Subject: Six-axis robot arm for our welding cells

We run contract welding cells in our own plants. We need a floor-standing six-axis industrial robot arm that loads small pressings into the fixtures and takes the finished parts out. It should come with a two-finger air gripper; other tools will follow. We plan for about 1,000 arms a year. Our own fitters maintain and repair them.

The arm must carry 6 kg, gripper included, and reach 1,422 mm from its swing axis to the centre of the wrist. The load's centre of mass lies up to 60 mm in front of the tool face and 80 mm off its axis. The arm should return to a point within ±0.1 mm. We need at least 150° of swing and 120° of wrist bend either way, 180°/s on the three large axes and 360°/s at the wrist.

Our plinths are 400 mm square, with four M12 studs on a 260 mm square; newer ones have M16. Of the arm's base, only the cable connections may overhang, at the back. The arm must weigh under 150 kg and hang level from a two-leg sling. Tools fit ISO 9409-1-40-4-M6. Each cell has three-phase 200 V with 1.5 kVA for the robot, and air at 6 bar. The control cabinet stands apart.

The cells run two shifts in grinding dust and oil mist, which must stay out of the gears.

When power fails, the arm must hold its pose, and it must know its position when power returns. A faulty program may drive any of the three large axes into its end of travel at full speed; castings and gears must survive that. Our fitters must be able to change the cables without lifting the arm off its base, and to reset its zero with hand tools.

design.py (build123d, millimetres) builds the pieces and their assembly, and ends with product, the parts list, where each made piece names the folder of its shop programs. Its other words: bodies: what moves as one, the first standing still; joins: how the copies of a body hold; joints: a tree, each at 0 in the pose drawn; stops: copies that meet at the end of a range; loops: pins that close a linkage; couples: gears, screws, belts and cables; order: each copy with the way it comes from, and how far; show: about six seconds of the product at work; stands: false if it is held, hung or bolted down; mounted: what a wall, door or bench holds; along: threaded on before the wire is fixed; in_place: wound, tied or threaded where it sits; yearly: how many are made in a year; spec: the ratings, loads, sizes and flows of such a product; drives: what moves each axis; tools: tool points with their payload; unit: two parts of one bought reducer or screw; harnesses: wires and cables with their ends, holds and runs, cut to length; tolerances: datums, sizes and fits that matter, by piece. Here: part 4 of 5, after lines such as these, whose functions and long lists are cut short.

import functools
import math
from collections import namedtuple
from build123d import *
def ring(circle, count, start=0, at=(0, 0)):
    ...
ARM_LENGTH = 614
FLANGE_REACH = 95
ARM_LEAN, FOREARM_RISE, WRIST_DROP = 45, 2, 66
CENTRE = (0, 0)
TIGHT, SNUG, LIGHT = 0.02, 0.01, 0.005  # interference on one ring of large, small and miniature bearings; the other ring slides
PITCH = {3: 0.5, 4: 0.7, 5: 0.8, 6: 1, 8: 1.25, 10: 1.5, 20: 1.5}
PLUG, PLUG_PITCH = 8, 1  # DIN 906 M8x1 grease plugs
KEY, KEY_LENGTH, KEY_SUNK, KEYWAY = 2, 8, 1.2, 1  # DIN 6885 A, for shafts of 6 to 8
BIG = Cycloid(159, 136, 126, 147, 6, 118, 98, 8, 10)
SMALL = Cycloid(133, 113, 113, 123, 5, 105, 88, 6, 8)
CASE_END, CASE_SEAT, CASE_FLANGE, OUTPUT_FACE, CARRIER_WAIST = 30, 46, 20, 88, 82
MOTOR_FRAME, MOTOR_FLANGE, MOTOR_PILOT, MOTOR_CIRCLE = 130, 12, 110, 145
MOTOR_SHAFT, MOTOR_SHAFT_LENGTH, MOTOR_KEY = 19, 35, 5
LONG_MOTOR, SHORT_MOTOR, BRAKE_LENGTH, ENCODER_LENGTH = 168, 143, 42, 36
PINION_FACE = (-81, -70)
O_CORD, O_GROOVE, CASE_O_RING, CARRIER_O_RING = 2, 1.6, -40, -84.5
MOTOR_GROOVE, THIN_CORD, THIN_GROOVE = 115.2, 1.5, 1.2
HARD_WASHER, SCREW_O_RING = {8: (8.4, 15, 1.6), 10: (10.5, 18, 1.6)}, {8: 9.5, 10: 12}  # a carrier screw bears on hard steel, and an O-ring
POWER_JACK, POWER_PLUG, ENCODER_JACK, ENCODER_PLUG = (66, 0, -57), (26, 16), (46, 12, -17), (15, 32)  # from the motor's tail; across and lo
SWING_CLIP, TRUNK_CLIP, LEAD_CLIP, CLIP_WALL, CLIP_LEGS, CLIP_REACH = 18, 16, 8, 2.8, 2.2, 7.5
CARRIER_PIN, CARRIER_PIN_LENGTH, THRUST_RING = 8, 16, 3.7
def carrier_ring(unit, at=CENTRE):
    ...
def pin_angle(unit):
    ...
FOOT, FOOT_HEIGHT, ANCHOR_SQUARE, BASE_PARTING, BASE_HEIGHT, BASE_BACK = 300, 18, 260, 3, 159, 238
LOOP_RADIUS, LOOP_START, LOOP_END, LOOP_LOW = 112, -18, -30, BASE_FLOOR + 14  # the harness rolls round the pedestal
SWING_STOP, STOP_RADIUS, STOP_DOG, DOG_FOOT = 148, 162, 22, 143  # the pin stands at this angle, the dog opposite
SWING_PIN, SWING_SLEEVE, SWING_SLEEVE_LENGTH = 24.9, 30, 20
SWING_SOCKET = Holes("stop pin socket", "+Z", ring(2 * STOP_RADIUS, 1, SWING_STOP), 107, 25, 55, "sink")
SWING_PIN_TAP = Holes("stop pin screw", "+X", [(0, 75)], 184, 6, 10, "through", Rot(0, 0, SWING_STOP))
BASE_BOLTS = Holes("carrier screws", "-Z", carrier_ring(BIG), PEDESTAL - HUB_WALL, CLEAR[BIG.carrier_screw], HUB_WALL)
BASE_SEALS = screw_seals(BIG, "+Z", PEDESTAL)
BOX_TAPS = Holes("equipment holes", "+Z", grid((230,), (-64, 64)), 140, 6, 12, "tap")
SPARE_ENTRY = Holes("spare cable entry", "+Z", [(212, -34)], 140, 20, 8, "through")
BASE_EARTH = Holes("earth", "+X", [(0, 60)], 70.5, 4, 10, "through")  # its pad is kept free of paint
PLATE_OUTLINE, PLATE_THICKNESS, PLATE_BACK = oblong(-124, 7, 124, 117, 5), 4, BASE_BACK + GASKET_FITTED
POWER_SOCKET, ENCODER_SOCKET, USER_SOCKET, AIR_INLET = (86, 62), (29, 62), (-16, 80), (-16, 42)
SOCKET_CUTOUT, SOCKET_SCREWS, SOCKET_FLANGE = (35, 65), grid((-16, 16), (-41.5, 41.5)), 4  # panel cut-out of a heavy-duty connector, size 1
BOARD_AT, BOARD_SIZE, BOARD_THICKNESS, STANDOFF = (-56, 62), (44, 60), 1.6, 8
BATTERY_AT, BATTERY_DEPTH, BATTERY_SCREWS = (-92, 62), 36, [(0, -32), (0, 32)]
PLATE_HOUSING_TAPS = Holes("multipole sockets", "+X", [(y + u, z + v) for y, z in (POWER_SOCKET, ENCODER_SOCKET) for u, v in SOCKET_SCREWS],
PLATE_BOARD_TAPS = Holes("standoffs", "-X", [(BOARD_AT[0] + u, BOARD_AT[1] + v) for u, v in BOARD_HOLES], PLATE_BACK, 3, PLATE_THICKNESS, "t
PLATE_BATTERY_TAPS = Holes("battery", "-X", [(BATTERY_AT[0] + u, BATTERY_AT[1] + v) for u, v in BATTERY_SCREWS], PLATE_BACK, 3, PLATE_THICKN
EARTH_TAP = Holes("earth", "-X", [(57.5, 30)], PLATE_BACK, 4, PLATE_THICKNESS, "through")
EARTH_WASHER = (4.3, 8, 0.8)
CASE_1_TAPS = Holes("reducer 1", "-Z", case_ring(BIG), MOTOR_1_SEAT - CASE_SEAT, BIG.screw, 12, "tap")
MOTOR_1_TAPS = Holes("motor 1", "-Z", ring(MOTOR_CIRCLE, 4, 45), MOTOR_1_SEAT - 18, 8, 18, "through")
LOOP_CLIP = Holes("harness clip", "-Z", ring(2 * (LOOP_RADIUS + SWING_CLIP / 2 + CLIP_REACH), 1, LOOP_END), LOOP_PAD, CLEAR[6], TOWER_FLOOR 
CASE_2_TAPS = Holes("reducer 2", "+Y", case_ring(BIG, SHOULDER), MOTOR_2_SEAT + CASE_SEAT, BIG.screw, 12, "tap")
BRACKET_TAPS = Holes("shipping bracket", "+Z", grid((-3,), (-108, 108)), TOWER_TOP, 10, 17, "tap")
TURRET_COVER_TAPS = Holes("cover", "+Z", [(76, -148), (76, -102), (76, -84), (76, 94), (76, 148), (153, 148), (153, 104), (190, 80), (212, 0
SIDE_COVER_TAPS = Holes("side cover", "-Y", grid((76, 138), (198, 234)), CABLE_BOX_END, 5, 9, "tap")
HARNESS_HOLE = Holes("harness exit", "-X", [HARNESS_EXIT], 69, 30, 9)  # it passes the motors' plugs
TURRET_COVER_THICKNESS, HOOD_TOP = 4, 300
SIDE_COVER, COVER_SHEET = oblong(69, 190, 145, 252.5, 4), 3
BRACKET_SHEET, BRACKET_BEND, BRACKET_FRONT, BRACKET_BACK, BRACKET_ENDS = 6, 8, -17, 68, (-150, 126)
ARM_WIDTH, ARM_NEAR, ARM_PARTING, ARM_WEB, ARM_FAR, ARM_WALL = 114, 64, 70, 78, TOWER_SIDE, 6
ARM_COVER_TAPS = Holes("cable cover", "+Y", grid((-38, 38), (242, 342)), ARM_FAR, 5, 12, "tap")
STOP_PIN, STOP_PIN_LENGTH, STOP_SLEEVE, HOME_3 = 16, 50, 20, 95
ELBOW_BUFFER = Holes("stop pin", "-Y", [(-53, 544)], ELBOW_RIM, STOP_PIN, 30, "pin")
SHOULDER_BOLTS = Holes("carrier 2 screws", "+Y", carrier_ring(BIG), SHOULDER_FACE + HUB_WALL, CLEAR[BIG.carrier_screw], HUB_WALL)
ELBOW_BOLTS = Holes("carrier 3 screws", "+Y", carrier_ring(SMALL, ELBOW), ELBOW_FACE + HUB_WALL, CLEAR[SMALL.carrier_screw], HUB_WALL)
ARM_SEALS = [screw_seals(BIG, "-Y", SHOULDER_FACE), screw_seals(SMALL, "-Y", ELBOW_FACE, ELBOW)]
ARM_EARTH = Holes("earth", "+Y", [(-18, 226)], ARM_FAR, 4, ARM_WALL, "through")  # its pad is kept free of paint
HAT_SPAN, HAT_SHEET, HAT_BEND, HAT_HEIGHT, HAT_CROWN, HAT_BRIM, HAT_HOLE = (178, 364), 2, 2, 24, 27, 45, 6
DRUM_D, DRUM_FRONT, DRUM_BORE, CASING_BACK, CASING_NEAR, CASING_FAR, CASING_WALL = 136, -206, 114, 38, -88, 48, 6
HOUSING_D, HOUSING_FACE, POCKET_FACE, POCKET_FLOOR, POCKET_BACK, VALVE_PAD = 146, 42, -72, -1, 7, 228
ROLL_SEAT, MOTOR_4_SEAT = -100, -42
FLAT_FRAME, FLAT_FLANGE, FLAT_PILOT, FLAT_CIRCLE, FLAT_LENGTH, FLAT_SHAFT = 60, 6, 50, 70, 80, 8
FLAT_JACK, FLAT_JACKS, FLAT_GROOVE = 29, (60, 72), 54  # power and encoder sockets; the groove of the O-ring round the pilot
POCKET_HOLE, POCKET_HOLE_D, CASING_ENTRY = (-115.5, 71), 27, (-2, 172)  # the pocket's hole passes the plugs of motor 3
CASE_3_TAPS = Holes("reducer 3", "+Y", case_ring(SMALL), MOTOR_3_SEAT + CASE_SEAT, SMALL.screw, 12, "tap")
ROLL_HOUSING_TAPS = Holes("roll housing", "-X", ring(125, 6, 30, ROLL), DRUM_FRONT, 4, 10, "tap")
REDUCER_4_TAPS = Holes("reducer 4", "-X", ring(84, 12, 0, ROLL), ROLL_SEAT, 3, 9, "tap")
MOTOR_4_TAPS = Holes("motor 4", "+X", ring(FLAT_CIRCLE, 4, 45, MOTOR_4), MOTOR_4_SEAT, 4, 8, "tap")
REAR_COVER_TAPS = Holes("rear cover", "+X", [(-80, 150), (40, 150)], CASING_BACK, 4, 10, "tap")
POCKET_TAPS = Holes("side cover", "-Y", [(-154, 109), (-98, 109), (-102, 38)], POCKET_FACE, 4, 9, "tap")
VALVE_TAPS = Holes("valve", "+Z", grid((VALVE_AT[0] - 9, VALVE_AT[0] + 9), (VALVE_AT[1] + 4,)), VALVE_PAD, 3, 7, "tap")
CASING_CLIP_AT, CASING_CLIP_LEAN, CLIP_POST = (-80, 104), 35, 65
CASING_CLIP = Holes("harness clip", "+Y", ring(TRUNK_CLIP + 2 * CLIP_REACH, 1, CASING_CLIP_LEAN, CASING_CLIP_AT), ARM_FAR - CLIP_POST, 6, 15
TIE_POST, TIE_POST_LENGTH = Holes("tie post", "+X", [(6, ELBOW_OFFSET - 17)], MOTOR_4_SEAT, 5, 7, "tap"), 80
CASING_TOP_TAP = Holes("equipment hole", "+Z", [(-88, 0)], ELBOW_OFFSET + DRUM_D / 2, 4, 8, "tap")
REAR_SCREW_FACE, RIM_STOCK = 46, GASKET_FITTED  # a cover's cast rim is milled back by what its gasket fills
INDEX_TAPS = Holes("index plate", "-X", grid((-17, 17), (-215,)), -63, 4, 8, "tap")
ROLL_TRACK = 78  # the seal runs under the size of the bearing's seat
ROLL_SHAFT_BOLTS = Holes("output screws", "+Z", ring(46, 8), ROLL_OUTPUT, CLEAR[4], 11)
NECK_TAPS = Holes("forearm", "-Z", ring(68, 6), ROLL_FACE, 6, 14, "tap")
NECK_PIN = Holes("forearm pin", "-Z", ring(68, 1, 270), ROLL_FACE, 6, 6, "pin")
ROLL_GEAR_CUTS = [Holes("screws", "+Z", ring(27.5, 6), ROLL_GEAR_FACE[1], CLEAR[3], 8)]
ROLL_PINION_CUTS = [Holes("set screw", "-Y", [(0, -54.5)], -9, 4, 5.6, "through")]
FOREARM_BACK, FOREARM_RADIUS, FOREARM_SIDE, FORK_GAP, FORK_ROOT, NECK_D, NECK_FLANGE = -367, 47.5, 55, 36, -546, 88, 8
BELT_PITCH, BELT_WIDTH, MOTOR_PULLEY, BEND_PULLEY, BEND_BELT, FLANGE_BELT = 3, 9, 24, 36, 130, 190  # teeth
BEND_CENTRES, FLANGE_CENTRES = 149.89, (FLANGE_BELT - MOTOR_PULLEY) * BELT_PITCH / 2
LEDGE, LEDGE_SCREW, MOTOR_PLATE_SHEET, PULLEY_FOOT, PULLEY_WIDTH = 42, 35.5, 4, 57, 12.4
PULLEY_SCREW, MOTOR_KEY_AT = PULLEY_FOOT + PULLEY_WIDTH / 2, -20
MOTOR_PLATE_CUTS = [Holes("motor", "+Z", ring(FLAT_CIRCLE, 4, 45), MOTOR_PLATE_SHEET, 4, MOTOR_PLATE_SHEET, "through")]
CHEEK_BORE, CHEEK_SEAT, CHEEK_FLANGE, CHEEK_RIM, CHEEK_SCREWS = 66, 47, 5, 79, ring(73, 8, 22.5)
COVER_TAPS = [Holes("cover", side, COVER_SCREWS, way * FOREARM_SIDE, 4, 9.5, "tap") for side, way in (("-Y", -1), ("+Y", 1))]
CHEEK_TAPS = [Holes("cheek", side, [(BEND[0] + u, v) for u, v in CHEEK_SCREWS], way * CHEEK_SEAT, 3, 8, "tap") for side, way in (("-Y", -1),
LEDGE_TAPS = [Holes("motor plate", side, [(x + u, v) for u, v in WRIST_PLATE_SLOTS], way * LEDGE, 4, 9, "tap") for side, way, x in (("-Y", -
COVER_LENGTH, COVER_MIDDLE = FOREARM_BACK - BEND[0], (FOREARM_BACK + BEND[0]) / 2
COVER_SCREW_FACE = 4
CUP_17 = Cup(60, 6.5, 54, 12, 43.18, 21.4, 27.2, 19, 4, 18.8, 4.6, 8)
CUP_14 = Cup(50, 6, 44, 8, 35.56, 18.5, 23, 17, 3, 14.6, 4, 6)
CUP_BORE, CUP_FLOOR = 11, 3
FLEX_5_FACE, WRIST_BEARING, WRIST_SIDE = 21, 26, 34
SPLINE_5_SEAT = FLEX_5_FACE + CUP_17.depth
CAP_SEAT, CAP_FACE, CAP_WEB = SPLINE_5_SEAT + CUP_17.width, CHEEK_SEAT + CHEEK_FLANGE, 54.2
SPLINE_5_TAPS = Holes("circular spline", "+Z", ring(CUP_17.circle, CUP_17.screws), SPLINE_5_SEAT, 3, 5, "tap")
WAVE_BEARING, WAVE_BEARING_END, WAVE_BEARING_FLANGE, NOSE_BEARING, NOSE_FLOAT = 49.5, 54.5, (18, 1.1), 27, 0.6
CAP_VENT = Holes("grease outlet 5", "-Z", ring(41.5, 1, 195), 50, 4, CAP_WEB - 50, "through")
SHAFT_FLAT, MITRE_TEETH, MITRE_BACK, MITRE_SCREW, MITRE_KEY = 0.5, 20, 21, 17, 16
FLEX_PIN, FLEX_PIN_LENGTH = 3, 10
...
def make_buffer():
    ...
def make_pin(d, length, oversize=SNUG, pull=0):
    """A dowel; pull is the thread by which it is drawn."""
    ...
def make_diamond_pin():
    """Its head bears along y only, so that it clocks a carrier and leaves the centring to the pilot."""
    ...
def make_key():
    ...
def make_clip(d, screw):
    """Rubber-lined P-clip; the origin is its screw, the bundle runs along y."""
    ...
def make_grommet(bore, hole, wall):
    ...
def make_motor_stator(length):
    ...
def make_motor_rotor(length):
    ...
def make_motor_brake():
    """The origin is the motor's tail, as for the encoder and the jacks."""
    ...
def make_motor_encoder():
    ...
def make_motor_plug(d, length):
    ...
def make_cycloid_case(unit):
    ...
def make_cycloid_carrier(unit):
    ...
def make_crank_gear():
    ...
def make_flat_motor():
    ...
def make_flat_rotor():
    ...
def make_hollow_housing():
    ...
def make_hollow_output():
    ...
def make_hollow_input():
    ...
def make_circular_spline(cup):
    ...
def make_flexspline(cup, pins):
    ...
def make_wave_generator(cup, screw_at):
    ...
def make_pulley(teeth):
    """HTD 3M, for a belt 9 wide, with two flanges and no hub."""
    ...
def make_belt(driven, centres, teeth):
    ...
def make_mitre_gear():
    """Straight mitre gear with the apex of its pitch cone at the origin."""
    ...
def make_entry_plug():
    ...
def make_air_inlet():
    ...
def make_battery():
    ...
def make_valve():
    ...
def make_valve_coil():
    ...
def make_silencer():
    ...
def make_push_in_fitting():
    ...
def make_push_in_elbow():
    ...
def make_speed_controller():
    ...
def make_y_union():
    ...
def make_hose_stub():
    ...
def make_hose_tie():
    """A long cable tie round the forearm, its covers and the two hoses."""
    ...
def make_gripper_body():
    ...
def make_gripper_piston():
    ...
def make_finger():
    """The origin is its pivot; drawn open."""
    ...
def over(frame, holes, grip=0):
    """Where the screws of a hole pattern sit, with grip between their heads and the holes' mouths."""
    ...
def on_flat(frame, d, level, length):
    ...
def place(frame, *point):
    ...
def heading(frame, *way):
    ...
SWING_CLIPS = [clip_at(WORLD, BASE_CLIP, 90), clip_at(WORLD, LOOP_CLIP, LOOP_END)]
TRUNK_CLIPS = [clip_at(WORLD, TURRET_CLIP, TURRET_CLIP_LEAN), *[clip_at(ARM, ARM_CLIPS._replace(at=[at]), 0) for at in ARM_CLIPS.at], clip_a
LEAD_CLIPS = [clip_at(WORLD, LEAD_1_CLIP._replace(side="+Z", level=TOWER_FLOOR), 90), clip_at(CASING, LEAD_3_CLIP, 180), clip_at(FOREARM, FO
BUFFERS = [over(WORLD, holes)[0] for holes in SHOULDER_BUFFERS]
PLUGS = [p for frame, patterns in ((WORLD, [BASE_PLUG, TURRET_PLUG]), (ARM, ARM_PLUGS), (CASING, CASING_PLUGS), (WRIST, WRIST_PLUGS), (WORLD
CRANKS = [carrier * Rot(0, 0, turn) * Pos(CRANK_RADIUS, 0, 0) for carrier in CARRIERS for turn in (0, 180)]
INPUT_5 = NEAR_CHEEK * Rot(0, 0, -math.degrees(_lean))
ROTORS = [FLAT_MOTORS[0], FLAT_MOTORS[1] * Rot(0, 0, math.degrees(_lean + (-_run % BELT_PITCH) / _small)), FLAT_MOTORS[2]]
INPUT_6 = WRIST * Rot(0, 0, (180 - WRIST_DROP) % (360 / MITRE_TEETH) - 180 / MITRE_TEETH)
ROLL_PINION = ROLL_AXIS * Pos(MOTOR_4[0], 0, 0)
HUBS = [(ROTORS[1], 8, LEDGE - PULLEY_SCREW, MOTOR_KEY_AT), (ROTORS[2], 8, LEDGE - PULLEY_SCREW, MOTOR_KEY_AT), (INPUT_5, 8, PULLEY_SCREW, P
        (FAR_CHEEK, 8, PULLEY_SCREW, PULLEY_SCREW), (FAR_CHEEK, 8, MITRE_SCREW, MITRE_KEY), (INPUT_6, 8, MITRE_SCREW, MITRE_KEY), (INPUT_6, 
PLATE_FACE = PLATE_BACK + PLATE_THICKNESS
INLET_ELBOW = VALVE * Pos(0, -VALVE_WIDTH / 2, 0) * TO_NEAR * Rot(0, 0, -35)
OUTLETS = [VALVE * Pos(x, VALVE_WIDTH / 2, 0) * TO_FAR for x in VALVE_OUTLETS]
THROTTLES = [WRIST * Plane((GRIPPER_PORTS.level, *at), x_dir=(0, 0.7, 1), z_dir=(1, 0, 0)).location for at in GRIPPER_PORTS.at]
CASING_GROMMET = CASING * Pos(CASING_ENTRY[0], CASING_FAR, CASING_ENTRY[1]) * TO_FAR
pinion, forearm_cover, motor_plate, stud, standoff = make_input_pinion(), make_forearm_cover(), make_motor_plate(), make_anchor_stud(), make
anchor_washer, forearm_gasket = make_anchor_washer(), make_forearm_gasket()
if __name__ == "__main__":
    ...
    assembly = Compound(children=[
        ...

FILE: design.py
        *[p * make_screw(4, 8) for p in over(WORLD, PLATE_HOUSING_TAPS, SOCKET_FLANGE)],  # Socket housing screw
        Pos(PLATE_FACE, *AIR_INLET) * make_air_inlet(),  # Air inlet-1
        Pos(PLATE_BACK, *AIR_INLET) * Rot(0, -90, 0) * make_nut(22, 27, 5),  # Air inlet nut-1
        *[p * standoff for p in over(WORLD, PLATE_BOARD_TAPS)],  # Standoff
        BOARD * make_battery_board(),  # Battery board-1
        *[p * make_screw(3, 6) for p in over(WORLD, PLATE_BOARD_TAPS, STANDOFF + BOARD_THICKNESS)],  # Board screw
        Pos(PLATE_BACK, *BATTERY_AT) * make_battery(),  # Encoder battery-1
        *[p * make_screw(3, 6) for p in over(WORLD, PLATE_BATTERY_TAPS, 3)],  # Battery screw
        *[p * make_ring(*EARTH_WASHER) for p in over(WORLD, EARTH_TAP) + over(WORLD, BASE_EARTH) + over(ARM, ARM_EARTH)],  # Earth washer
        over(WORLD, EARTH_TAP, EARTH_WASHER[2])[0] * make_screw(4, 5),  # Earth screw-1
        over(WORLD, BASE_EARTH, EARTH_WASHER[2])[0] * make_screw(4, 8),  # Base earth screw-1
        over(ARM, ARM_EARTH, EARTH_WASHER[2])[0] * make_screw(4, 8),  # Arm earth screw-1
        *[p * make_screw(6, 10) for p in over(WORLD, BOX_TAPS)],  # Box top screw
        over(WORLD, SPARE_ENTRY)[0] * make_entry_plug(),  # Entry plug-1
        WORLD * make_turret(),  # Turret-1
        WORLD * make_turret_cover(),  # Turret cover-1
        *[p * make_screw(5, 12) for p in over(WORLD, TURRET_COVER_TAPS, TURRET_COVER_THICKNESS)],  # Turret cover screw
        WORLD * make_turret_side_cover(),  # Turret side cover-1
        *[p * make_screw(5, 10) for p in over(WORLD, SIDE_COVER_TAPS, COVER_SHEET)],  # Turret side cover screw
        WORLD * make_shipping_bracket(),  # Shipping bracket-1
        *[p * make_screw(10, 20) for p in over(WORLD, BRACKET_TAPS, BRACKET_SHEET)],  # Bracket screw
        *[p * make_cycloid_case(BIG) for p in DRIVES[:2]],  # Main reducer case
        *[p * make_cycloid_carrier(BIG) for p in CARRIERS[:2]],  # Main reducer carrier
        *[p * make_crank_gear() for p in CRANKS[:4]],  # Main reducer crank gear
        *[p * Pos(0, 0, CASE_O_RING) * make_o_ring(BIG.pilot) for p in DRIVES[:2]],  # Main case O-ring
        *[p * Pos(0, 0, CARRIER_O_RING) * make_o_ring(BIG.carrier) for p in CARRIERS[:2]],  # Main carrier O-ring
        *[p * make_screw(6, 30) for p in over(WORLD, CASE_1_TAPS, CASE_FLANGE) + over(WORLD, CASE_2_TAPS, CASE_FLANGE)],  # Main case screw
        *[p * Rot(0, 0, pin_angle(unit)) * Pos(unit.carrier_circle / 2, 0, CARRIER_PIN_LENGTH / 2 - OUTPUT_FACE) * FLIP * make_diamond_pin() for p, unit in zip(CARRIERS, (BIG, BIG, SMALL))],  # Carrier pin
        ARM * Pos(0, SHOULDER_BOLTS.level, 0) * TO_FAR * make_thrust_ring(BIG),  # Shoulder thrust ring-1
        ARM * Pos(0, ELBOW_BOLTS.level, ARM_LENGTH) * TO_FAR * make_thrust_ring(SMALL),  # Elbow thrust ring-1
        *[p * make_thin_o_ring(SCREW_O_RING[10]) for p in over(WORLD, BASE_SEALS, -THIN_GROOVE / 2) + over(ARM, ARM_SEALS[0], -THIN_GROOVE / 2)],  # Main hub O-ring
        *[p * make_ring(*HARD_WASHER[10]) for p in over(WORLD, BASE_BOLTS) + over(ARM, SHOULDER_BOLTS, THRUST_RING)],  # Main carrier washer
        *[p * make_screw(10, 30) for p in over(WORLD, BASE_BOLTS, HARD_WASHER[10][2])],  # Main carrier screw
        *[p * make_screw(10, 35) for p in over(ARM, SHOULDER_BOLTS, THRUST_RING + HARD_WASHER[10][2])],  # Shoulder carrier screw
        DRIVES[2] * make_cycloid_case(SMALL),  # Elbow reducer case-1
        CARRIERS[2] * make_cycloid_carrier(SMALL),  # Elbow reducer carrier-1
        *[p * make_crank_gear() for p in CRANKS[4:]],  # Elbow reducer crank gear
        DRIVES[2] * Pos(0, 0, CASE_O_RING) * make_o_ring(SMALL.pilot),  # Elbow case O-ring-1
        CARRIERS[2] * Pos(0, 0, CARRIER_O_RING) * make_o_ring(SMALL.carrier),  # Elbow carrier O-ring-1
        *[p * make_screw(5, 30) for p in over(CASING, CASE_3_TAPS, CASE_FLANGE)],  # Elbow case screw
        *[p * make_thin_o_ring(SCREW_O_RING[8]) for p in over(ARM, ARM_SEALS[1], -THIN_GROOVE / 2)],  # Elbow hub O-ring
        *[p * make_ring(*HARD_WASHER[8]) for p in over(ARM, ELBOW_BOLTS, THRUST_RING)],  # Elbow carrier washer
        *[p * make_screw(8, 35) for p in over(ARM, ELBOW_BOLTS, THRUST_RING + HARD_WASHER[8][2])],  # Elbow carrier screw
        *[p * make_motor_stator(SHORT_MOTOR) for p in DRIVES[::2]],  # Motor 450 W stator
        *[p * make_motor_rotor(SHORT_MOTOR) for p in CARRIERS[::2]],  # Motor 450 W rotor
        *[p * make_motor_brake() for p in MOTOR_ENDS[::2]],  # Motor 450 W brake
        *[p * make_motor_encoder() for p in MOTOR_ENDS[::2]],  # Motor 450 W encoder
        DRIVES[1] * make_motor_stator(LONG_MOTOR),  # Motor 850 W stator-1
        CARRIERS[1] * make_motor_rotor(LONG_MOTOR),  # Motor 850 W rotor-1
        MOTOR_ENDS[1] * make_motor_brake(),  # Motor 850 W brake-1
        MOTOR_ENDS[1] * make_motor_encoder(),  # Motor 850 W encoder-1
        *[p * Pos(*POWER_JACK) * make_motor_plug(*POWER_PLUG) for p in MOTOR_ENDS],  # Power plug
        *[p * Pos(*ENCODER_JACK) * make_motor_plug(*ENCODER_PLUG) for p in MOTOR_ENDS],  # Encoder plug
        *[p * Pos(0, 0, -O_GROOVE / 2) * make_o_ring(MOTOR_PILOT + 2 * O_GROOVE) for p in DRIVES],  # Motor O-ring
        *[p * pinion for p in CARRIERS],  # Input pinion
        *[p * Pos(0, 0, PINION_FACE[0]) * FLIP * make_screw(5, 55) for p in CARRIERS],  # Pinion screw
        over(WORLD, SWING_SOCKET, -SWING_SOCKET.depth)[0] * make_swing_stop_pin(),  # Swing stop pin-1
        Pos(*SWING_SOCKET.at[0], BASE_HEIGHT - SWING_SLEEVE_LENGTH) * make_ring(SWING_PIN - TIGHT, SWING_SLEEVE, SWING_SLEEVE_LENGTH),  # Swing stop sleeve-1
        over(WORLD, SWING_PIN_TAP._replace(level=STOP_RADIUS + SWING_PIN / 2), 10)[0] * make_set_screw(6, 10),  # Swing stop set screw-1
        *[p * make_buffer() for p in BUFFERS],  # Stop buffer
        over(ARM, ELBOW_BUFFER, STOP_PIN_LENGTH - ELBOW_BUFFER.depth)[0] * FLIP * make_pin(STOP_PIN, STOP_PIN_LENGTH, 0.025, 8),  # Stop pin-1
        over(ARM, ELBOW_BUFFER)[0] * make_ring(STOP_PIN - TIGHT, STOP_SLEEVE, STOP_PIN_LENGTH - ELBOW_BUFFER.depth),  # Stop sleeve-1
        *[p * make_set_screw(PLUG, PLUG) for p in PLUGS],  # Grease plug
        *[p * make_screw(8, 25) for drive in DRIVES for p in over(drive, MOTOR_1_TAPS._replace(side="+Z", level=MOTOR_FLANGE))],  # Motor screw
        *[p * make_clip(SWING_CLIP, 6) for p in SWING_CLIPS],  # Swing clip
        SWING_CLIPS[1] * Pos(0, 0, -LOOP_CLIP.depth) * FLIP * make_screw(6, 25),  # Swing clip screw-1
        SWING_CLIPS[1] * Pos(0, 0, CLIP_LEGS) * Rot(0, 0, 30) * make_nut(6, 10, 5.2),  # Swing clip nut-1
        *[p * make_clip(TRUNK_CLIP, 6) for p in TRUNK_CLIPS],  # Harness clip
        *[p * Pos(0, 0, CLIP_LEGS) * make_screw(6, 12) for p in TRUNK_CLIPS[:-1] + SWING_CLIPS[:1]],  # Clip screw
        over(CASING, CASING_CLIP)[0] * make_ring(6.4, 20, CLIP_POST),  # Clip post-1
        over(CASING, CASING_CLIP, CLIP_POST + CLIP_LEGS)[0] * make_screw(6, 80),  # Clip post screw-1
        ARM * make_lower_arm(),  # Lower arm-1
        ARM * make_arm_cable_cover(),  # Arm cable cover-1
        *[p * make_screw(5, 12) for p in over(ARM, ARM_COVER_TAPS, HAT_SHEET)],  # Arm cover screw
        CASING * make_elbow_casing(),  # Elbow casing-1
        CASING * make_casing_rear_cover(),  # Casing rear cover-1
        CASING * make_rear_gasket(),  # Rear cover gasket-1
        over(CASING, TIE_POST)[0] * make_standoff(TIE_POST.d, 9.2, TIE_POST_LENGTH, 6),  # Tie post-1
        over(CASING, CASING_TOP_TAP)[0] * make_screw(4, 5),  # Casing top screw-1
        *[p * make_screw(4, 16) for p in over(CASING, REAR_COVER_TAPS, REAR_SCREW_FACE - CASING_BACK)],  # Rear cover screw
        CASING * make_casing_side_cover(),  # Casing side cover-1
        *[p * make_screw(4, 10) for p in over(CASING, POCKET_TAPS, COVER_SHEET)],  # Casing side cover screw
        CASING_GROMMET * make_grommet(12, 24, CASING_WALL),  # Casing grommet-1
        CASING * Pos(POCKET_HOLE[0], POCKET_BACK, POCKET_HOLE[1]) * TO_FAR * make_grommet(13, POCKET_HOLE_D, POCKET_BACK - POCKET_FLOOR),  # Pocket grommet-1
        over(WORLD, HARNESS_HOLE)[0] * make_grommet(20, HARNESS_HOLE.d, 7),  # Turret grommet-1
        *[p * make_flat_motor() for p in FLAT_MOTORS],  # Motor 100 W
        *[p * make_flat_rotor() for p in ROTORS],  # Motor 100 W rotor
        *[p * make_screw(4, 12) for p in over(CASING, MOTOR_4_TAPS, FLAT_FLANGE)],  # Roll motor screw
        FLAT_MOTORS[0] * Pos(0, 0, -THIN_GROOVE / 2) * make_thin_o_ring(FLAT_PILOT),  # Roll motor O-ring-1
        ROLL_PINION * make_roll_pinion(),  # Roll pinion-1
        on_flat(ROTORS[0], FLAT_SHAFT, ROLL_PINION_CUTS[0].at[0][1] - MOTOR_4_SEAT, 5) * make_set_screw(4, 5),  # Roll pinion set screw-1
        ROLL_AXIS * make_roll_gear(),  # Roll gear-1
        *[p * make_screw(3, 12) for p in over(ROLL_AXIS, ROLL_GEAR_CUTS[0])],  # Roll gear screw
        REDUCER_4 * make_hollow_housing(),  # Roll reducer housing-1
        REDUCER_4 * make_hollow_output(),  # Roll reducer output-1
        REDUCER_4 * make_hollow_input(),  # Roll reducer input-1
        *[p * make_screw(3, 16) for p in over(CASING, REDUCER_4_TAPS, 8)],  # Roll reducer screw
        ROLL_AXIS * make_roll_shaft(),  # Roll shaft-1
        *[p * FLIP * make_screw(4, 16) for p in over(ROLL_AXIS, ROLL_SHAFT_BOLTS, -ROLL_SHAFT_BOLTS.depth)],  # Roll shaft screw
        ROLL_AXIS * make_cable_guide(),  # Cable guide-1
        ROLL_AXIS * Pos(0, 0, MOTOR_4_SEAT) * FLIP * make_shaft_seal(19, 27, 4),  # Guide seal-1
        ROLL_AXIS * make_roll_housing(),  # Roll housing-1
        *[p * make_screw(4, 20) for p in over(CASING, ROLL_HOUSING_TAPS, 12)],  # Roll housing screw
        ROLL_AXIS * Pos(0, 0, -204) * make_race(80, 100, 10, True, 4),  # Roll bearing inner ring-1
        ROLL_AXIS * Pos(0, 0, -204) * make_race(80, 100, 10, False, 4),  # Roll bearing outer ring-1
        ROLL_AXIS * Pos(0, 0, -217) * make_shaft_seal(ROLL_TRACK, 100, 10),  # Roll seal-1
        ROLL_AXIS * make_index_plate(),  # Index plate-1
        *[p * make_screw(4, 10) for p in over(ROLL_AXIS, INDEX_TAPS, COVER_SHEET)],  # Index plate screw
        FOREARM * make_forearm(),  # Forearm-1
        *[p * make_screw(6, 20) for p in over(ROLL_AXIS, NECK_TAPS, NECK_FLANGE)],  # Neck screw
        over(ROLL_AXIS, NECK_PIN, NECK_PIN.depth)[0] * FLIP * make_pin(NECK_PIN.d, 2 * NECK_PIN.depth),  # Neck pin-1
        *[FOREARM * Pos(COVER_MIDDLE, 0, 0) * side * Pos(0, 0, FOREARM_SIDE) * forearm_gasket for side in (TO_NEAR, TO_FAR)],  # Forearm gasket
        *[FOREARM * Pos(COVER_MIDDLE, 0, 0) * side * Pos(0, 0, FOREARM_SIDE) * forearm_cover for side in (TO_NEAR, TO_FAR)],  # Forearm cover
        *[p * make_screw(4, 12) for taps in COVER_TAPS for p in over(FOREARM, taps, COVER_SCREW_FACE)],  # Forearm cover screw
        *[p * FLIP * motor_plate for p in FLAT_MOTORS[1:]],  # Motor plate
        *[p * make_screw(4, 10) for taps in LEDGE_TAPS for p in over(FOREARM, taps, MOTOR_PLATE_SHEET)],  # Motor plate screw
        *[p * make_screw(4, 10) for motor in FLAT_MOTORS[1:] for p in over(motor, MOTOR_PLATE_CUTS[0]._replace(level=FLAT_FLANGE))],  # Wrist motor screw
        *[p * Pos(0, 0, LEDGE - PULLEY_FOOT - PULLEY_WIDTH) * make_pulley(MOTOR_PULLEY) for p in ROTORS[1:]],  # Pulley
        FAR_CHEEK * Pos(0, 0, PULLEY_FOOT) * make_pulley(MOTOR_PULLEY),  # Cross shaft pulley-1
        INPUT_5 * Pos(0, 0, PULLEY_FOOT) * make_pulley(BEND_PULLEY),  # Bend pulley-1
        NEAR_CHEEK * Pos(0, 0, PULLEY_SCREW) * make_belt(BEND_PULLEY, BEND_CENTRES, BEND_BELT),  # Bend belt-1
        FAR_CHEEK * Pos(0, 0, PULLEY_SCREW) * make_belt(MOTOR_PULLEY, FLANGE_CENTRES, FLANGE_BELT),  # Flange belt-1
        *[on_flat(shaft, d, level, 4) * make_set_screw(3, 4) for shaft, d, level, _ in HUBS],  # Set screw
        *[shaft * Pos(0, d / 2 - KEY_SUNK, level) * make_key() for shaft, d, _, level in [*HUBS, (ROTORS[0], FLAT_SHAFT, None, MOTOR_KEY_AT)]],  # Key
        *[p * make_clip(LEAD_CLIP, 5) for p in LEAD_CLIPS],  # Lead clip
        *[p * Pos(0, 0, CLIP_LEGS) * make_screw(5, 10) for p in LEAD_CLIPS],  # Lead clip screw
        NEAR_CHEEK * make_spline_carrier(),  # Spline carrier-1
        FAR_CHEEK * make_fork_cheek(),  # Fork cheek-1
        FAR_CHEEK * Pos(0, 0, CHEEK_SEAT) * make_cheek_shim(),  # Cheek shim-1

        *[p * make_screw(3, 12) for taps in CHEEK_TAPS for p in over(FOREARM, taps, CHEEK_FLANGE)],  # Cheek screw
        *[p * Pos(0, 0, WRIST_BEARING) * make_race(50, 65, 7, True) for p in (NEAR_CHEEK, FAR_CHEEK)],  # Bend bearing inner ring
        *[p * Pos(0, 0, WRIST_BEARING) * make_race(50, 65, 7, False) for p in (NEAR_CHEEK, FAR_CHEEK)],  # Bend bearing outer ring
        NEAR_CHEEK * Pos(0, 0, SPLINE_5_SEAT) * make_circular_spline(CUP_17),  # Bend circular spline-1
        NEAR_CHEEK * Pos(0, 0, SPLINE_5_SEAT) * Rot(0, 0, 90 + WRIST_DROP) * make_flexspline(CUP_17, FLEX_5_PINS),  # Bend flexspline-1
        INPUT_5 * Pos(0, 0, SPLINE_5_SEAT) * make_wave_generator(CUP_17, WAVE_5_SCREW - SPLINE_5_SEAT),  # Bend wave generator-1
        NEAR_CHEEK * Rot(0, 0, 90 + WRIST_DROP) * make_clamp_ring(),  # Clamp ring-1
        *[p * make_screw(4, 12) for p in over(WRIST, FLEX_5_TAPS, CUP_FLOOR + 2)],  # Clamp ring screw
        *[p * FLIP * make_pin(FLEX_PIN, FLEX_PIN_LENGTH) for p in over(WRIST, FLEX_5_PINS, CUP_FLOOR)],  # Flexspline pin
        *[p * FLIP * make_pin(FLEX_PIN, FLANGE_PIN_LENGTH) for p in over(WRIST, FLEX_6_PINS, JOURNAL_END - FLEX_6_FACE + CUP_FLOOR)],  # Flange pin
        NEAR_CHEEK * make_input_cap(),  # Input cap-1
        *[p * make_screw(3, 14) for p in over(NEAR_CHEEK, SPLINE_5_TAPS, CAP_FACE - SPLINE_5_SEAT)],  # Input cap screw
        NEAR_CHEEK * Pos(*CAP_VENT.at[0], CAP_WEB) * make_set_screw(4, 4),  # Vent screw-1
        INPUT_5 * make_wave_shaft(),  # Wave shaft-1
        NEAR_CHEEK * Pos(0, 0, WAVE_BEARING) * make_race(8, 16, 5, True),  # Wave shaft bearing inner ring-1
        NEAR_CHEEK * Pos(0, 0, WAVE_BEARING) * make_race(8, 16, 5, False, flange=WAVE_BEARING_FLANGE),  # Wave shaft bearing outer ring-1
        NEAR_CHEEK * Pos(0, 0, WAVE_BEARING_END) * make_retaining_ring(),  # Retaining ring-1
        NEAR_CHEEK * Pos(0, 0, NOSE_BEARING) * make_race(4, 9, 4, True),  # Nose bearing inner ring-1
        NEAR_CHEEK * Pos(0, 0, NOSE_BEARING) * make_race(4, 9, 4, False),  # Nose bearing outer ring-1
        NEAR_CHEEK * Pos(0, 0, WAVE_BEARING_END) * make_ring(8.1, 10.5, PULLEY_FOOT - WAVE_BEARING_END),  # Bend pulley spacer-1
        *[p * Pos(0, 0, level) * make_ring(8.1, 14, 1) for p, level in ((FAR_CHEEK, 55), (FAR_CHEEK, 56), (FAR_CHEEK, MITRE_BACK), (WRIST, MITRE_BACK))],  # Shim
        FAR_CHEEK * make_cross_shaft(),  # Cross shaft-1
        INPUT_6 * make_bevel_shaft(),  # Bevel shaft-1
        *[p * make_mitre_gear() for p in (FAR_CHEEK, INPUT_6)],  # Mitre gear
        *[p * Pos(0, 0, level) * make_race(12, 24, 6, True) for p, level in ((FAR_CHEEK, 27), (FAR_CHEEK, 49), (WRIST, 22), (WRIST, 28))],  # Bevel bearing inner ring
        *[p * Pos(0, 0, level) * make_race(12, 24, 6, False) for p, level in ((FAR_CHEEK, 27), (FAR_CHEEK, 49), (WRIST, 22), (WRIST, 28))],  # Bevel bearing outer ring
        WRIST * make_wrist_body(),  # Wrist body-1
        WRIST * Pos(0, 0, RETAINER_TAPS.level) * make_bearing_retainer(),  # Bearing retainer-1
        *[p * make_screw(3, 8) for p in over(WRIST, RETAINER_TAPS, RETAINER_SHEET)],  # Retainer screw
        WRIST * make_flange_housing(),  # Flange housing-1
        WRIST * make_flange_cap(),  # Flange cap-1
        *[p * make_screw(4, 35) for p in over(WRIST, HEAD_TAPS, HEAD_SCREW_FACE - HEAD_START)],  # Head screw
        REDUCER_6 * Rot(0, 0, 180 / CUP_14.screws) * make_circular_spline(CUP_14),  # Flange circular spline-1
        REDUCER_6 * make_flexspline(CUP_14, FLEX_6_PINS),  # Flange flexspline-1
        INPUT_6 * Pos(0, 0, SPLINE_6_SEAT) * FLIP * make_wave_generator(CUP_14, SPLINE_6_SEAT - WAVE_6_SCREW),  # Flange wave generator-1
        *[p * make_screw(3, 12) for p in over(WRIST, SPLINE_6_TAPS, CUP_14.width)],  # Circular spline screw
        WRIST * Pos(0, 0, FLANGE_BEARING) * make_race(30, 55, 10, True),  # Flange bearing inner ring-1
        WRIST * Pos(0, 0, FLANGE_BEARING) * make_race(30, 55, 10, False),  # Flange bearing outer ring-1
        WRIST * Pos(0, 0, SEAL_SEAT + 4) * FLIP * make_shaft_seal(SEAL_TRACK, 42, 4),  # Flange seal-1
        WRIST * make_tool_flange(),  # Tool flange-1
        WRIST * make_bearing_disc(),  # Bearing disc-1
        WRIST * Pos(0, 0, FLEX_6_FACE - CUP_FLOOR - WASHER_SHEET) * make_flexspline_washer(),  # Flexspline washer-1
        *[p * make_screw(3, 20) for p in over(WRIST, FLEX_6_TAPS, JOURNAL_END - FLEX_6_FACE + CUP_FLOOR + WASHER_SHEET)],  # Flexspline screw
        WRIST * make_gripper_adapter(),  # Gripper adapter-1
        WRIST * Pos(*TOOL_PIN.at[0], FLANGE_REACH - 8.5) * make_ring(0, 6 + SNUG, 12),  # Tool pin-1
        *[p * make_screw(6, 12) for p in over(WRIST, TOOL_TAPS._replace(at=ADAPTER_BOLTS.at), ADAPTER_BOLTS.depth)],  # Adapter screw
        *[p * make_screw(4, 16) for p in over(WRIST, GRIPPER_SCREWS, -GRIPPER_SCREWS.depth)],  # Gripper screw
        WRIST * make_gripper_body(),  # Gripper cylinder-1
        WRIST * make_gripper_piston(),  # Gripper piston-1
        *[WRIST * Rot(0, 0, turn) * Pos(FINGER_SPREAD, 0, FINGER_PIVOT) * make_finger() for turn in (0, 180)],  # Gripper finger
        *[p * make_speed_controller() for p in THROTTLES],  # Flow control
        VALVE * make_valve(),  # Valve-1
        VALVE * make_valve_coil(),  # Valve coil-1
        *[p * make_screw(3, 25) for p in over(CASING, VALVE_TAPS, VALVE_HEIGHT)],  # Valve screw
        *[VALVE * Pos(x, -VALVE_WIDTH / 2, 0) * TO_NEAR * make_silencer() for x in VALVE_EXHAUSTS],  # Silencer
        INLET_ELBOW * make_push_in_elbow(),  # Push-in elbow-1
        *[p * make_push_in_fitting() for p in OUTLETS],  # Push-in fitting
        UNION * make_y_union(),  # Y union-1
        UNION * Pos(0, 0, 3) * make_screw(4, 10),  # Union screw-1
        UNION * UNION_BRANCH * Pos(-6, 0, UNION_MOUTH) * make_hose_stub(),  # Blanking stub-1
        FOREARM * Pos(TIE_X, 0, 0) * make_hose_tie(),  # Hose tie-1
    ])


# ======== The product
def every(name, last, first=1):
    return [f"{name}-{k}" for k in range(first, last + 1)]


def made(name, material, finish):
    return {name: {"folder": name.lower().replace(" ", "_"), "material": material, "finish": finish}}


def bought(what, material, finish, grams, threads=(), **more):
    return {"bought": what, "material": material, "finish": finish, "grams": grams, **({"threads": list(threads)} if threads else {}), **more}


def thread(d, axis, start, end, places=(CENTRE,), male=False, pitch=None):
    return [{"male": male, "d": d, "pitch": pitch or PITCH[d], "from": list(spot(axis, start, at)), "to": list(spot(axis, end, at))} for at in places]


def bearing(name, what, grams):
    return {f"{name} bearing {part} ring": bought(what, "bearing steel", "ground steel", round(grams * share, 1)) for part, share in (("inner", 0.35), ("outer", 0.65))}


def large_motor(watts, what, stator, rotor):
    return {f"Motor {watts} W stator": bought(what, "steel", BLACK, stator), f"Motor {watts} W brake": bought(what, "steel", BLACK, 1500), f"Motor {watts} W encoder": bought(what, "aluminium", BLACK, 220),
            f"Motor {watts} W rotor": bought(what, "steel", "bright steel", rotor, thread(5, "Z", -MOTOR_SHAFT_LENGTH, -20))}


def cycloid(name, what, unit, case, carrier):
    return {f"{name} reducer case": bought(what, "bearing steel", "grey steel", case), f"{name} reducer crank gear": bought(what, "case-hardened steel", "bright steel", 110),
            f"{name} reducer carrier": bought(what, "bearing steel", "bright steel", carrier, thread(unit.carrier_screw, "Z", -OUTPUT_FACE, 15 - OUTPUT_FACE, carrier_ring(unit))),
            **{f"{name} {part} O-ring": bought(f"O-ring {seat - 4} x 2, NBR 70", "rubber NBR", "black rubber", 1.4) for part, seat in (("case", unit.pilot), ("carrier", unit.carrier))}}


def cup_set(name, what, cup, screw_at, grams):
    return {f"{name} circular spline": bought(what, "cast iron", "grey steel", 0.5 * grams), f"{name} flexspline": bought(what, "alloy steel", "bright steel", 0.2 * grams),
            f"{name} wave generator": bought(what, "bearing steel", "bright steel", 0.3 * grams, thread(3, "X", cup.shaft / 2, cup.hub / 2, [(0, screw_at)]))}


def hinge(name, on, frame, way=(0, 0, 1), moves=None, **more):
    return {"name": name, "type": "hinge", "on": on, "moves": moves or name, "at": place(frame, 0, 0, 0), "axis": heading(frame, *way), **more}


def put(copies, frame=None, side="+Z", travel=60):
    return {"put": [copies] if isinstance(copies, str) else copies, **({"from": heading(frame, *way_of(side)), "travel": travel} if frame else {})}


def group(name, *steps):
    return {"group": name, "steps": list(steps)}


def races(name, k=1):
    return [f"{name} bearing inner ring-{k}", f"{name} bearing outer ring-{k}"]


def motor_case(watts, k):
    return [f"Motor {watts} W {part}-{k}" for part in ("stator", "brake", "encoder")]


def reducer_group(axis, name, k):
    return group(f"reducer {axis}", put([f"{name} reducer case-{k}", f"{name} reducer carrier-{k}", *every(f"{name} reducer crank gear", 2 * k, 2 * k - 1)]),
                 put(f"{name} case O-ring-{k}", DRIVES[axis - 1], "+Z", 25), put(f"{name} carrier O-ring-{k}", DRIVES[axis - 1], "-Z", 10))


def motor_group(axis, watts, k):
    drive = DRIVES[axis - 1]
    return group(f"motor {axis}", put([*motor_case(watts, k), f"Motor {watts} W rotor-{k}"]), put(f"Motor O-ring-{axis}", drive, "-Z"), put(f"Input pinion-{axis}", drive, "-Z"), put(f"Pinion screw-{axis}", drive, "-Z"))


def wrist_motor_group(k):
    motor = FLAT_MOTORS[k]
    return group(f"motor {k + 4}", put([f"Motor 100 W-{k + 1}", f"Motor 100 W rotor-{k + 1}"]), put(f"Motor plate-{k}", motor, "-Z"), put(every("Wrist motor screw", 4 * k, 4 * k - 3), motor, "+Z", 90),
                 put(f"Key-{k}", ROTORS[k], "+Y"), put(f"Pulley-{k}", motor, "-Z"), put(f"Set screw-{k}", ROTORS[k], "+X"))


GASKET_RUBBER, SHIM_STEEL = "rubber NBR", "stainless spring steel 301"
BLUE, BLACK = "#1d4296 paint", "#15161a paint"
# The foundry delivers the four aluminium links tempered to T6
IRON, CAST_ALLOY, BAR_ALLOY, SHEET_ALLOY, MILD_STEEL, SHAFT_STEEL, GEAR_STEEL = "ductile iron", "aluminium A356", "aluminium 6061-T6", "aluminium 5052-H32", "mild steel S235", "steel C45", "case-hardening steel 16MnCr5"
SMALL_MOTOR = "AC servo motor 100 W 200 V, 0.318 N m, 6000 rpm, 60 mm flange, with keyed shaft, shaft seal, 24 V holding brake 0.49 N m and absolute encoder"
HOLLOW_UNIT = "hollow-shaft strain wave reducer size 20, ratio 50, 25 N m, bore 21"
GRIPPER = "pneumatic angular gripper, double-acting cylinder bore 24, 6 bar"
AIR_VALVE = "pneumatic solenoid valve 5/2, G1/8, 24 V DC 2.5 W"
SCREWS = {"M3x6": ["Socket", "Board", "Battery"], "M3x8": ["Retainer"], "M3x12": ["Roll gear", "Cheek", "Circular spline"], "M3x14": ["Input cap"], "M3x16": ["Roll reducer"], "M3x20": ["Flexspline"], "M3x25": ["Valve"],
          "M4x5": ["Earth", "Casing top"], "M4x8": ["Base earth", "Arm earth", "Socket housing"], "M4x10": ["Casing side cover", "Index plate", "Motor plate", "Wrist motor", "Union"], "M4x12": ["Roll motor", "Forearm cover", "Clamp ring"],
          "M4x16": ["Rear cover", "Roll shaft", "Gripper"], "M4x20": ["Roll housing"], "M4x35": ["Head"],
          "M5x10": ["Turret side cover", "Lead clip"], "M5x12": ["Connector plate", "Turret cover", "Arm cover"], "M5x30": ["Elbow case"], "M5x55": ["Pinion"],
          "M6x10": ["Box top"], "M6x12": ["Clip", "Adapter"], "M6x20": ["Neck"], "M6x25": ["Swing clip"], "M6x30": ["Main case"], "M6x80": ["Clip post"],
          "M8x25": ["Motor"], "M8x35": ["Elbow carrier"], "M10x20": ["Bracket"], "M10x30": ["Main carrier"], "M10x35": ["Shoulder carrier"]}
DRY_SCREWS = ("Earth", "Base earth", "Arm earth", "Board", "Battery", "Socket", "Socket housing", "Union", "Casing top")  # they carry current or touch plastics, or only blank a hole
CRANK_GEARS = every("Main reducer crank gear", 4) + every("Elbow reducer crank gear", 2)
LARGE_MOTORS = [motor_case(450, 1), motor_case(850, 1), motor_case(450, 2)]


# ======== Wiring
def wire_end(on, by, frame, at, out=(1, 0, 0), row=(0, 1, 0), **more):
    return {**({"on": on} if on else {}), "by": by, "at": place(frame, *at), "out": heading(frame, *out), "row": heading(frame, *row), **more}


def hold(frame, at, along, **more):
    return {**more, "at": place(frame, *at), "along": heading(frame, *along)}


def in_clip(name, screw, frame, d):
    return hold(frame, (-d / 2 - CLIP_REACH, 0, d / 2 + CLIP_WALL), (0, 1, 0), by=name, after=screw)


def led(frame, *points):
    return [place(frame, *p) for p in points]


def run(start, length, points, end, cover=None):
    return {"via": [start, length, *points, end], **({"cover": cover} if cover else {})}


def motor_ends(k):
    if k > 3:
        return {f"{kind} {k}": wire_end(f"Motor 100 W-{k - 3}", by, FLAT_MOTORS[k - 4], (FLAT_JACK, 0, level), keyed=f"marked sleeve {k}")
                for kind, by, level in zip(("power", "encoder"), ("Micro-Fit 2x3", "JST GH 7"), FLAT_JACKS)}
    return {f"{kind} {k}": wire_end(on, by, MOTOR_ENDS[k - 1], (jack[0] + plug[1], *jack[1:]), drawn=f"{kind.title()} plug-{k}", keyed=f"marked sleeve {k}", after=f"Power plug-{k}",
                                    fitted_in_place=(kind, k) == ("power", 3))  # that plug's shell is screwed over its insert after threading
            for kind, on, by, jack, plug in zip(("power", "encoder"), LARGE_MOTORS[k - 1][1:], ("M23 6", "M12 8"), (POWER_JACK, ENCODER_JACK), (POWER_PLUG, ENCODER_PLUG))}


def pin_of(end, k, pin, pins):
    """A motor's pin in an end that serves it alone, both wrist motors or all six."""
    return pin + pins * (0 if end[-1].isdigit() else k - 5 if end.startswith("wrist") else k - 1)


def motor_wires(k, start, end):
    size, amps = "AWG18" if k <= 3 else "AWG24", MOTOR_AMPS[k - 1]
    leads = [(f"U{k}", f"{size} red", amps), (f"V{k}", f"{size} white", amps), (f"W{k}", f"{size} blue", amps), ("PE", f"{size} green-yellow", 0),
             (f"BRAKE{k}+", "AWG24 yellow", 0.4), (f"BRAKE{k}-", "AWG24 black", 0.4)]
    return [[net, *(f"{plug}.{pin_of(plug, k, pin, 6)}" for plug in (start, end)), f"{wire} PTFE flex 600 V", load] for pin, (net, wire, load) in enumerate(leads, 1)]


def battery_wires(k, start, end):
    return [[net, *(f"{plug}.{pin_of(plug, k, pin, 2) if plug == 'backup' else pin_of(plug, k, 4 + pin, 7)}" for plug in (start, end)), f"AWG28 {colour} PTFE flex", 0.001]
            for pin, net, colour in ((1, f"BAT{k}", "orange"), (2, "GND", "grey"))]


def encoder_cable(k, start, end):
    """Pin 7 takes the screen's drain wire, from the encoder's case to the controller's frame ground."""
    cores = ((1, f"PG5V{k}", "red", 0.15), (2, f"PG0V{k}", "black", 0.15), (3, f"DATA{k}+", "blue", 0.02), (4, f"DATA{k}-", "white", 0.02), (7, f"FG{k}", "green", 0))
    return {"kind": "4x0.14 screened robot cable with drain wire, thin-wall ETFE, twisted pairs", "d": 3.8, "from": start, "to": end,
            "cores": [[net, *(str(pin_of(plug, k, pin, 7)) for plug in (start, end)), colour, amps] for pin, net, colour, amps in cores]}


def wrist_plugs(way, other):
    """One side of the two plug pairs behind motor 4, at which the wrist's harness parts from the arm's."""
    return {f"wrist {kind}": wire_end(None, by, CASING, (x, -38, 132), (0, way, 0), (0, 0, 1), body="casing", mates=f"{other} harness.wrist {kind}")
            for kind, by, x in (("power", "Micro-Fit 2x6", 49), ("encoder", "Micro-Fit 2x7", 61))}


def hose(start, end, d=6, bore=4):
    return {"kind": f"black PU hose {d}x{bore}", "d": d, "from": start, "to": end}


def gripper_hose(k, side, lengths):
    return {"name": f"Gripper air {k}", "after": "Hose tie-1", "cables": [hose("valve", "gripper", 4, 2.5)],
            "ends": {"valve": wire_end(f"Push-in fitting-{k}", "fitting", OUTLETS[k - 1], (0, 0, FITTING_MOUTH), (0, 0, 1)), "gripper": wire_end(f"Flow control-{k}", "fitting", THROTTLES[k - 1], THROTTLE_MOUTH)},
            "holds": {"tie": hold(FOREARM, (TIE_X, 2.1 * side, TIE_TOP - 2.1), (1, 0, 0), by="Hose tie-1")},
            "runs": [run("valve", lengths[0], led(FOREARM, (-195 + 8 * side, 70 + 6 * side, 91), (-275, 104 + 6 * side, 87 - 2 * side), (-358, 60 + 6 * side, 65 - 3 * side)), "tie"),
                     run("tie", lengths[1], led(FOREARM, (-511, 20 + 3 * side, 57), (-563, 70 + 3 * side, 44), (-600 + 3 * side, 165, -50), (-634 + 3 * side, 186, -145), (-690, 130, -205 - 3 * side), (-728, 52, -186 - 8 * side)), "gripper")]}


# Supply rails, all from the controller's cabinet but the battery; its stop circuit drops the motor rail and the brakes close by spring.
#   200 V three-phase, six amplifiers: Power socket > motors 1 and 3 (3.8 A), 2 (6.9 A), 4 to 6 (0.9 A), each with PE
#   24 V brake outputs, 0.4 A each: Power socket > the six brakes, through the motors' power plugs
#   5 V, 0.15 A each, with one serial pair: Encoder socket > the six encoders, in screened cables; each screen has its own pin in every plug
#   PE: Power socket > connector plate, base, lower arm and the six motors, which earth the other links
#   3.6 V, under 1 mA: Encoder battery > Battery board > the six encoders' turn counters
#   24 V user output, 0.1 A: User socket > Valve coil;   air, 6 bar: Air inlet > Y union > Valve > gripper
MOTOR_AMPS = (3.8, 6.9, 3.8, 0.9, 0.9, 0.9)
SOCKET_BACK, INWARD = PLATE_FACE - 18, (-1, 0, 0)
SWING_LOOP = [(*ring(2 * LOOP_RADIUS, 1, LOOP_END - turn)[0], z) for turn, z in ((36, 27), (86, 26), (133, 29), (157, 47), (166, 88), (157, 130), (133, 148), (90, 149), (44, 149))]
ARM_ENDS = [(k, f"power {k}", f"encoder {k}") for k in range(1, 5)] + [(k, "wrist power", "wrist encoder") for k in (5, 6)]
HARNESSES = [
    {"name": "Arm harness", "after": "Blanking stub-1",
     "ends": {"power": wire_end("Connector plate-1", "heavy-duty 42", WORLD, (SOCKET_BACK, *POWER_SOCKET), INWARD, drawn="Power socket-1", keyed="key A", amps=10),
              "encoder": wire_end("Connector plate-1", "heavy-duty 42", WORLD, (SOCKET_BACK, *ENCODER_SOCKET), INWARD, drawn="Encoder socket-1", keyed="key B", amps=10),
              "user": wire_end("Connector plate-1", "M23 17", WORLD, (SOCKET_BACK, *USER_SOCKET), INWARD, drawn="User socket-1"),
              "air": wire_end("Air inlet-1", "fitting", WORLD, (SOCKET_BACK, *AIR_INLET), INWARD),
              "earth": wire_end("Earth screw-1", "ring M4", WORLD, (PLATE_BACK, *EARTH_TAP.at[0]), (0, 0, 1), INWARD),
              "base earth": wire_end("Base earth screw-1", "ring M4", WORLD, (BASE_EARTH.level, *BASE_EARTH.at[0]), (0, 1, 0), (1, 0, 0)),
              "arm earth": wire_end("Arm earth screw-1", "ring M4", ARM, spot("Y", ARM_FAR, ARM_EARTH.at[0]), (0, 0, -1), (0, 1, 0), after="Arm earth screw-1"),
              "backup": {"board": "Battery board-1", "ref": "J3"},
              **{name: end for k in range(1, 5) for name, end in motor_ends(k).items()}, **wrist_plugs(-1, "Wrist"),
              "coil": wire_end("Valve coil-1", "screw", VALVE, COIL_LEAD, (0, 1, 0), (1, 0, 0), pitch=3), "union": wire_end("Y union-1", "fitting", UNION, UNION_INLET)},
     "holds": {**{f"clip {k}": in_clip(f"Swing clip-{k}", screw, SWING_CLIPS[k - 1], SWING_CLIP) for k, screw in ((1, "Clip screw-4"), (2, "Swing clip nut-1"))},
               **{f"clip {k + 2}": in_clip(f"Harness clip-{k}", "Clip post screw-1", frame, TRUNK_CLIP) for k, frame in enumerate(TRUNK_CLIPS, 1)},
               **{f"{link} clip": in_clip(f"Lead clip-{k}", f"Lead clip screw-{k}", LEAD_CLIPS[k - 1], LEAD_CLIP) for k, link in enumerate(("turret", "casing"), 1)},
               "grommet": hold(CASING_GROMMET, (0, 0, -CASING_WALL / 2), (0, 0, 1), by="Casing grommet-1", after="Casing grommet-1"),
               "sockets": hold(WORLD, (134, 10, 38), (-0.72, -0.66, -0.2)), "cable box": hold(WORLD, (118, 55, 200), (0.1, 0.8, 0.55)),
               "motor 1": hold(WORLD, (-76, 66, 204), (-0.55, -0.45, 0.7)), "motor 2": hold(WORLD, (-28, -100, 378), (0, -0.6, 0.8)),
               "elbow": hold(CASING, (-103, 128, 138), (-0.55, -0.15, 0.8)), "motor 3": hold(CASING, (-69, -78, -48), (0.15, -0.5, -0.85))},
     "runs": [run("power", 150, led(WORLD, (185, 72, 58)), "sockets"), run("encoder", 120, led(WORLD, (180, 34, 56)), "sockets"), run("user", 135, led(WORLD, (175, 14, 66)), "sockets"),
              run("air", 125, led(WORLD, (195, -6, 38), (168, 22, 38)), "sockets"), run("backup", 145, led(WORLD, (190, -30, 62), (165, 18, 52)), "sockets"), run("earth", 148, led(WORLD, (222, 57.5, 50), (185, 50, 42)), "sockets"),
              run("base earth", 135, led(WORLD, (88, 40, 58), (140, 44, 48)), "sockets"), run("sockets", 57, [], "clip 1", "braid"), run("clip 1", 737, led(WORLD, *SWING_LOOP), "clip 2", "braid"),
              run("clip 2", 137, led(WORLD, (110, -20, 150), (114, 20, 175)), "cable box", "braid"),
              run("cable box", 185, led(WORLD, (102, 82, 216), (64, 88, 210), (10, 88, 187)), "turret clip", "sleeve"), run("turret clip", 62, [], "motor 1", "sleeve"),
              run("motor 1", 130, led(WORLD, (-106, 32, 246), (-104, 4, 263)), "power 1", "sleeve"), run("motor 1", 185, led(WORLD, (-112, 30, 258), (-116, -4, 298)), "encoder 1", "sleeve"),
              run("cable box", 510, led(WORLD, (150, 72, 222), (182, 30, 226), (160, -45, 222), (100, -82, 218), (50, -82, 226), (30, -80, 285), (-22, -78, 325)), "motor 2", "sleeve"),
              run("motor 2", 120, led(WORLD, (-30, -140, 428)), "power 2", "sleeve"), run("motor 2", 165, led(WORLD, (-22, -160, 430), (-40, -190, 458)), "encoder 2", "sleeve"),
              run("cable box", 310, led(WORLD, (122, 105, 216), (98, 135, 218), (60, 138, 218), (0, 136, 240)), "clip 3", "sleeve"),
              run("clip 3", 335, led(WORLD, (-115, 145, 385), (-135, 160, 450), (-95, 145, 508)), "clip 4", "sleeve"), run("clip 4", 219, [], "clip 5", "sleeve"), run("clip 4", 60, [], "arm earth"),
              run("clip 5", 395, led(ARM, (12, 138, 460), (20, 150, 550), (-5, 155, 610)) + led(CASING, (-42, 140, 58)), "clip 6", "sleeve"), run("clip 6", 42, [], "elbow", "sleeve"),
              run("elbow", 325, led(CASING, (-130, 112, 150), (-145, 88, 115), (-126, 58, 76), (-118, 20, 70), (-118, -28, 72), (-104, -52, 73), (-80, -50, 60)), "casing clip", "sleeve"),
              run("casing clip", 86, [], "motor 3", "sleeve"),
              run("motor 3", 120, led(CASING, (-50, -102, -84), (-18, -116, -98)), "power 3", "sleeve"), run("motor 3", 152, led(CASING, (-52, -112, -86), (-12, -146, -101)), "encoder 3", "sleeve"),
              run("elbow", 200, led(CASING, (-108, 112, 185), (-72, 72, 222), (-78, 36, 236)), "union"), run("elbow", 180, led(CASING, (-112, 100, 190), (-100, 55, 226), (-104, 24, 228)), "coil", "sleeve"),
              run("elbow", 210, led(CASING, (-102, 122, 182), (-55, 112, 198), (-8, 85, 178)), "grommet", "sleeve"),
              run("grommet", 140, led(CASING, (2, 24, 155), (10, 14, 118), (18, -24, 106)), "power 4"), run("grommet", 150, led(CASING, (6, 22, 155), (20, 16, 116), (30, -22, 104)), "encoder 4"),
              run("grommet", 195, led(CASING, (14, 14, 180), (46, -14, 180), (49, -52, 176), (49, -72, 154)), "wrist power"), run("grommet", 188, led(CASING, (18, 16, 178), (56, -10, 182), (61, -50, 180), (61, -74, 156)), "wrist encoder")],
     "wires": [*[wire for k, power, encoder in ARM_ENDS for wire in motor_wires(k, "power", power) + battery_wires(k, "backup", encoder)],
               *[["PE", f"power.{pin}", f"{stud}.1", f"{size} green-yellow PTFE flex 600 V"] for pin, stud, size in ((42, "earth", "AWG16"), (41, "base earth", "AWG16"), (40, "arm earth", "AWG18"))],
               ["VALVE+", "user.1", "coil.1", "AWG24 brown PTFE flex", 0.1], ["VALVE-", "user.2", "coil.2", "AWG24 black PTFE flex", 0.1]],
     "cables": [*[encoder_cable(k, "encoder", encoder) for k, _, encoder in ARM_ENDS], hose("air", "union")]},
    {"name": "Wrist harness", "after": "Blanking stub-1",  # its wires lie loose along the roll axis, from the tie post to the forearm, and share the twist over that length
     "ends": {**wrist_plugs(1, "Arm"), **motor_ends(5), **motor_ends(6)},
     "holds": {"post": hold(CASING, (24, TIE_POST.at[0][0] - 3, TIE_POST.at[0][1] + 8.5), (1, 0, 0), tie="Tie post-1"), "forearm clip": in_clip("Lead clip-3", "Lead clip screw-3", LEAD_CLIPS[2], LEAD_CLIP)},
     "runs": [run("wrist power", 56, led(CASING, (46, -6, 140)), "post"), run("wrist encoder", 63, led(CASING, (54, -4, 140)), "post"),
              run("post", 432, led(FOREARM, (-40, 0, -1), (-130, 0, 0), (-220, 0, 0), (-315, -6, 4), (-345, -30, 15), (-370, -47, 23)), "forearm clip"),
              run("forearm clip", 125, led(FOREARM, (-425, -42, 24), (-436, -10, 22), (-438, 12, 8)), "power 5"), run("forearm clip", 145, led(FOREARM, (-422, -42, 26), (-430, -5, 24), (-432, 22, 8)), "encoder 5"),
              run("forearm clip", 100, led(FOREARM, (-430, -45, 22), (-446, -28, 10)), "power 6"), run("forearm clip", 126, led(FOREARM, (-430, -58, 29), (-455, -50, 18)), "encoder 6")],
     "wires": [wire for k in (5, 6) for wire in motor_wires(k, "wrist power", f"power {k}") + battery_wires(k, "wrist encoder", f"encoder {k}")],
     "cables": [encoder_cable(k, "wrist encoder", f"encoder {k}") for k in (5, 6)]},
    {"name": "Battery lead", "after": "Battery screw-2",
     "ends": {"pack": wire_end("Encoder battery-1", "lead", WORLD, (PLATE_BACK - BATTERY_DEPTH, BATTERY_AT[0], BATTERY_AT[1] + 12), INWARD, pitch=2), "board": {"board": "Battery board-1", "ref": "J1"}},
     "runs": [run("pack", 60, led(WORLD, (188, -80, 74)), "board")], "wires": [["PACK1", "pack.1", "board.1", "AWG26 red", 0.001], ["GND", "pack.2", "board.2", "AWG26 black", 0.001]]},
    {"name": "Valve air", "after": "Hose tie-1", "cables": [hose("union", "valve")],
     "ends": {"union": wire_end("Y union-1", "fitting", UNION * UNION_BRANCH, (6, 0, UNION_MOUTH), (0, 0, 1)), "valve": wire_end("Push-in elbow-1", "fitting", INLET_ELBOW, ELBOW_MOUTH)},
     "runs": [run("union", 345, led(CASING, (-38, 15, 293), (11, -15, 259), (-33, -48, 221), (-97, -52, 214)), "valve")]},
    gripper_hose(1, -1, (400, 740)), gripper_hose(2, 1, (400, 740))]

product = {
    "name": "Six-axis industrial robot arm, 6 kg, 1422 mm reach",
    "yearly": 1000,
    "pieces": {
        **made("Base", IRON, BLUE), **made("Connector plate", MILD_STEEL, BLUE), **made("Battery board", "FR4", "green"),
        **made("Turret", IRON, BLUE), **made("Turret cover", CAST_ALLOY, BLUE), **made("Turret side cover", SHEET_ALLOY, BLUE), **made("Shipping bracket", MILD_STEEL, "#d9b322 paint"),
        **made("Input pinion", GEAR_STEEL, "bright steel"), **made("Lower arm", CAST_ALLOY, BLUE), **made("Arm cable cover", SHEET_ALLOY, BLUE),
        **made("Elbow casing", CAST_ALLOY, BLUE), **made("Casing rear cover", CAST_ALLOY, BLUE), **made("Casing side cover", SHEET_ALLOY, BLUE),
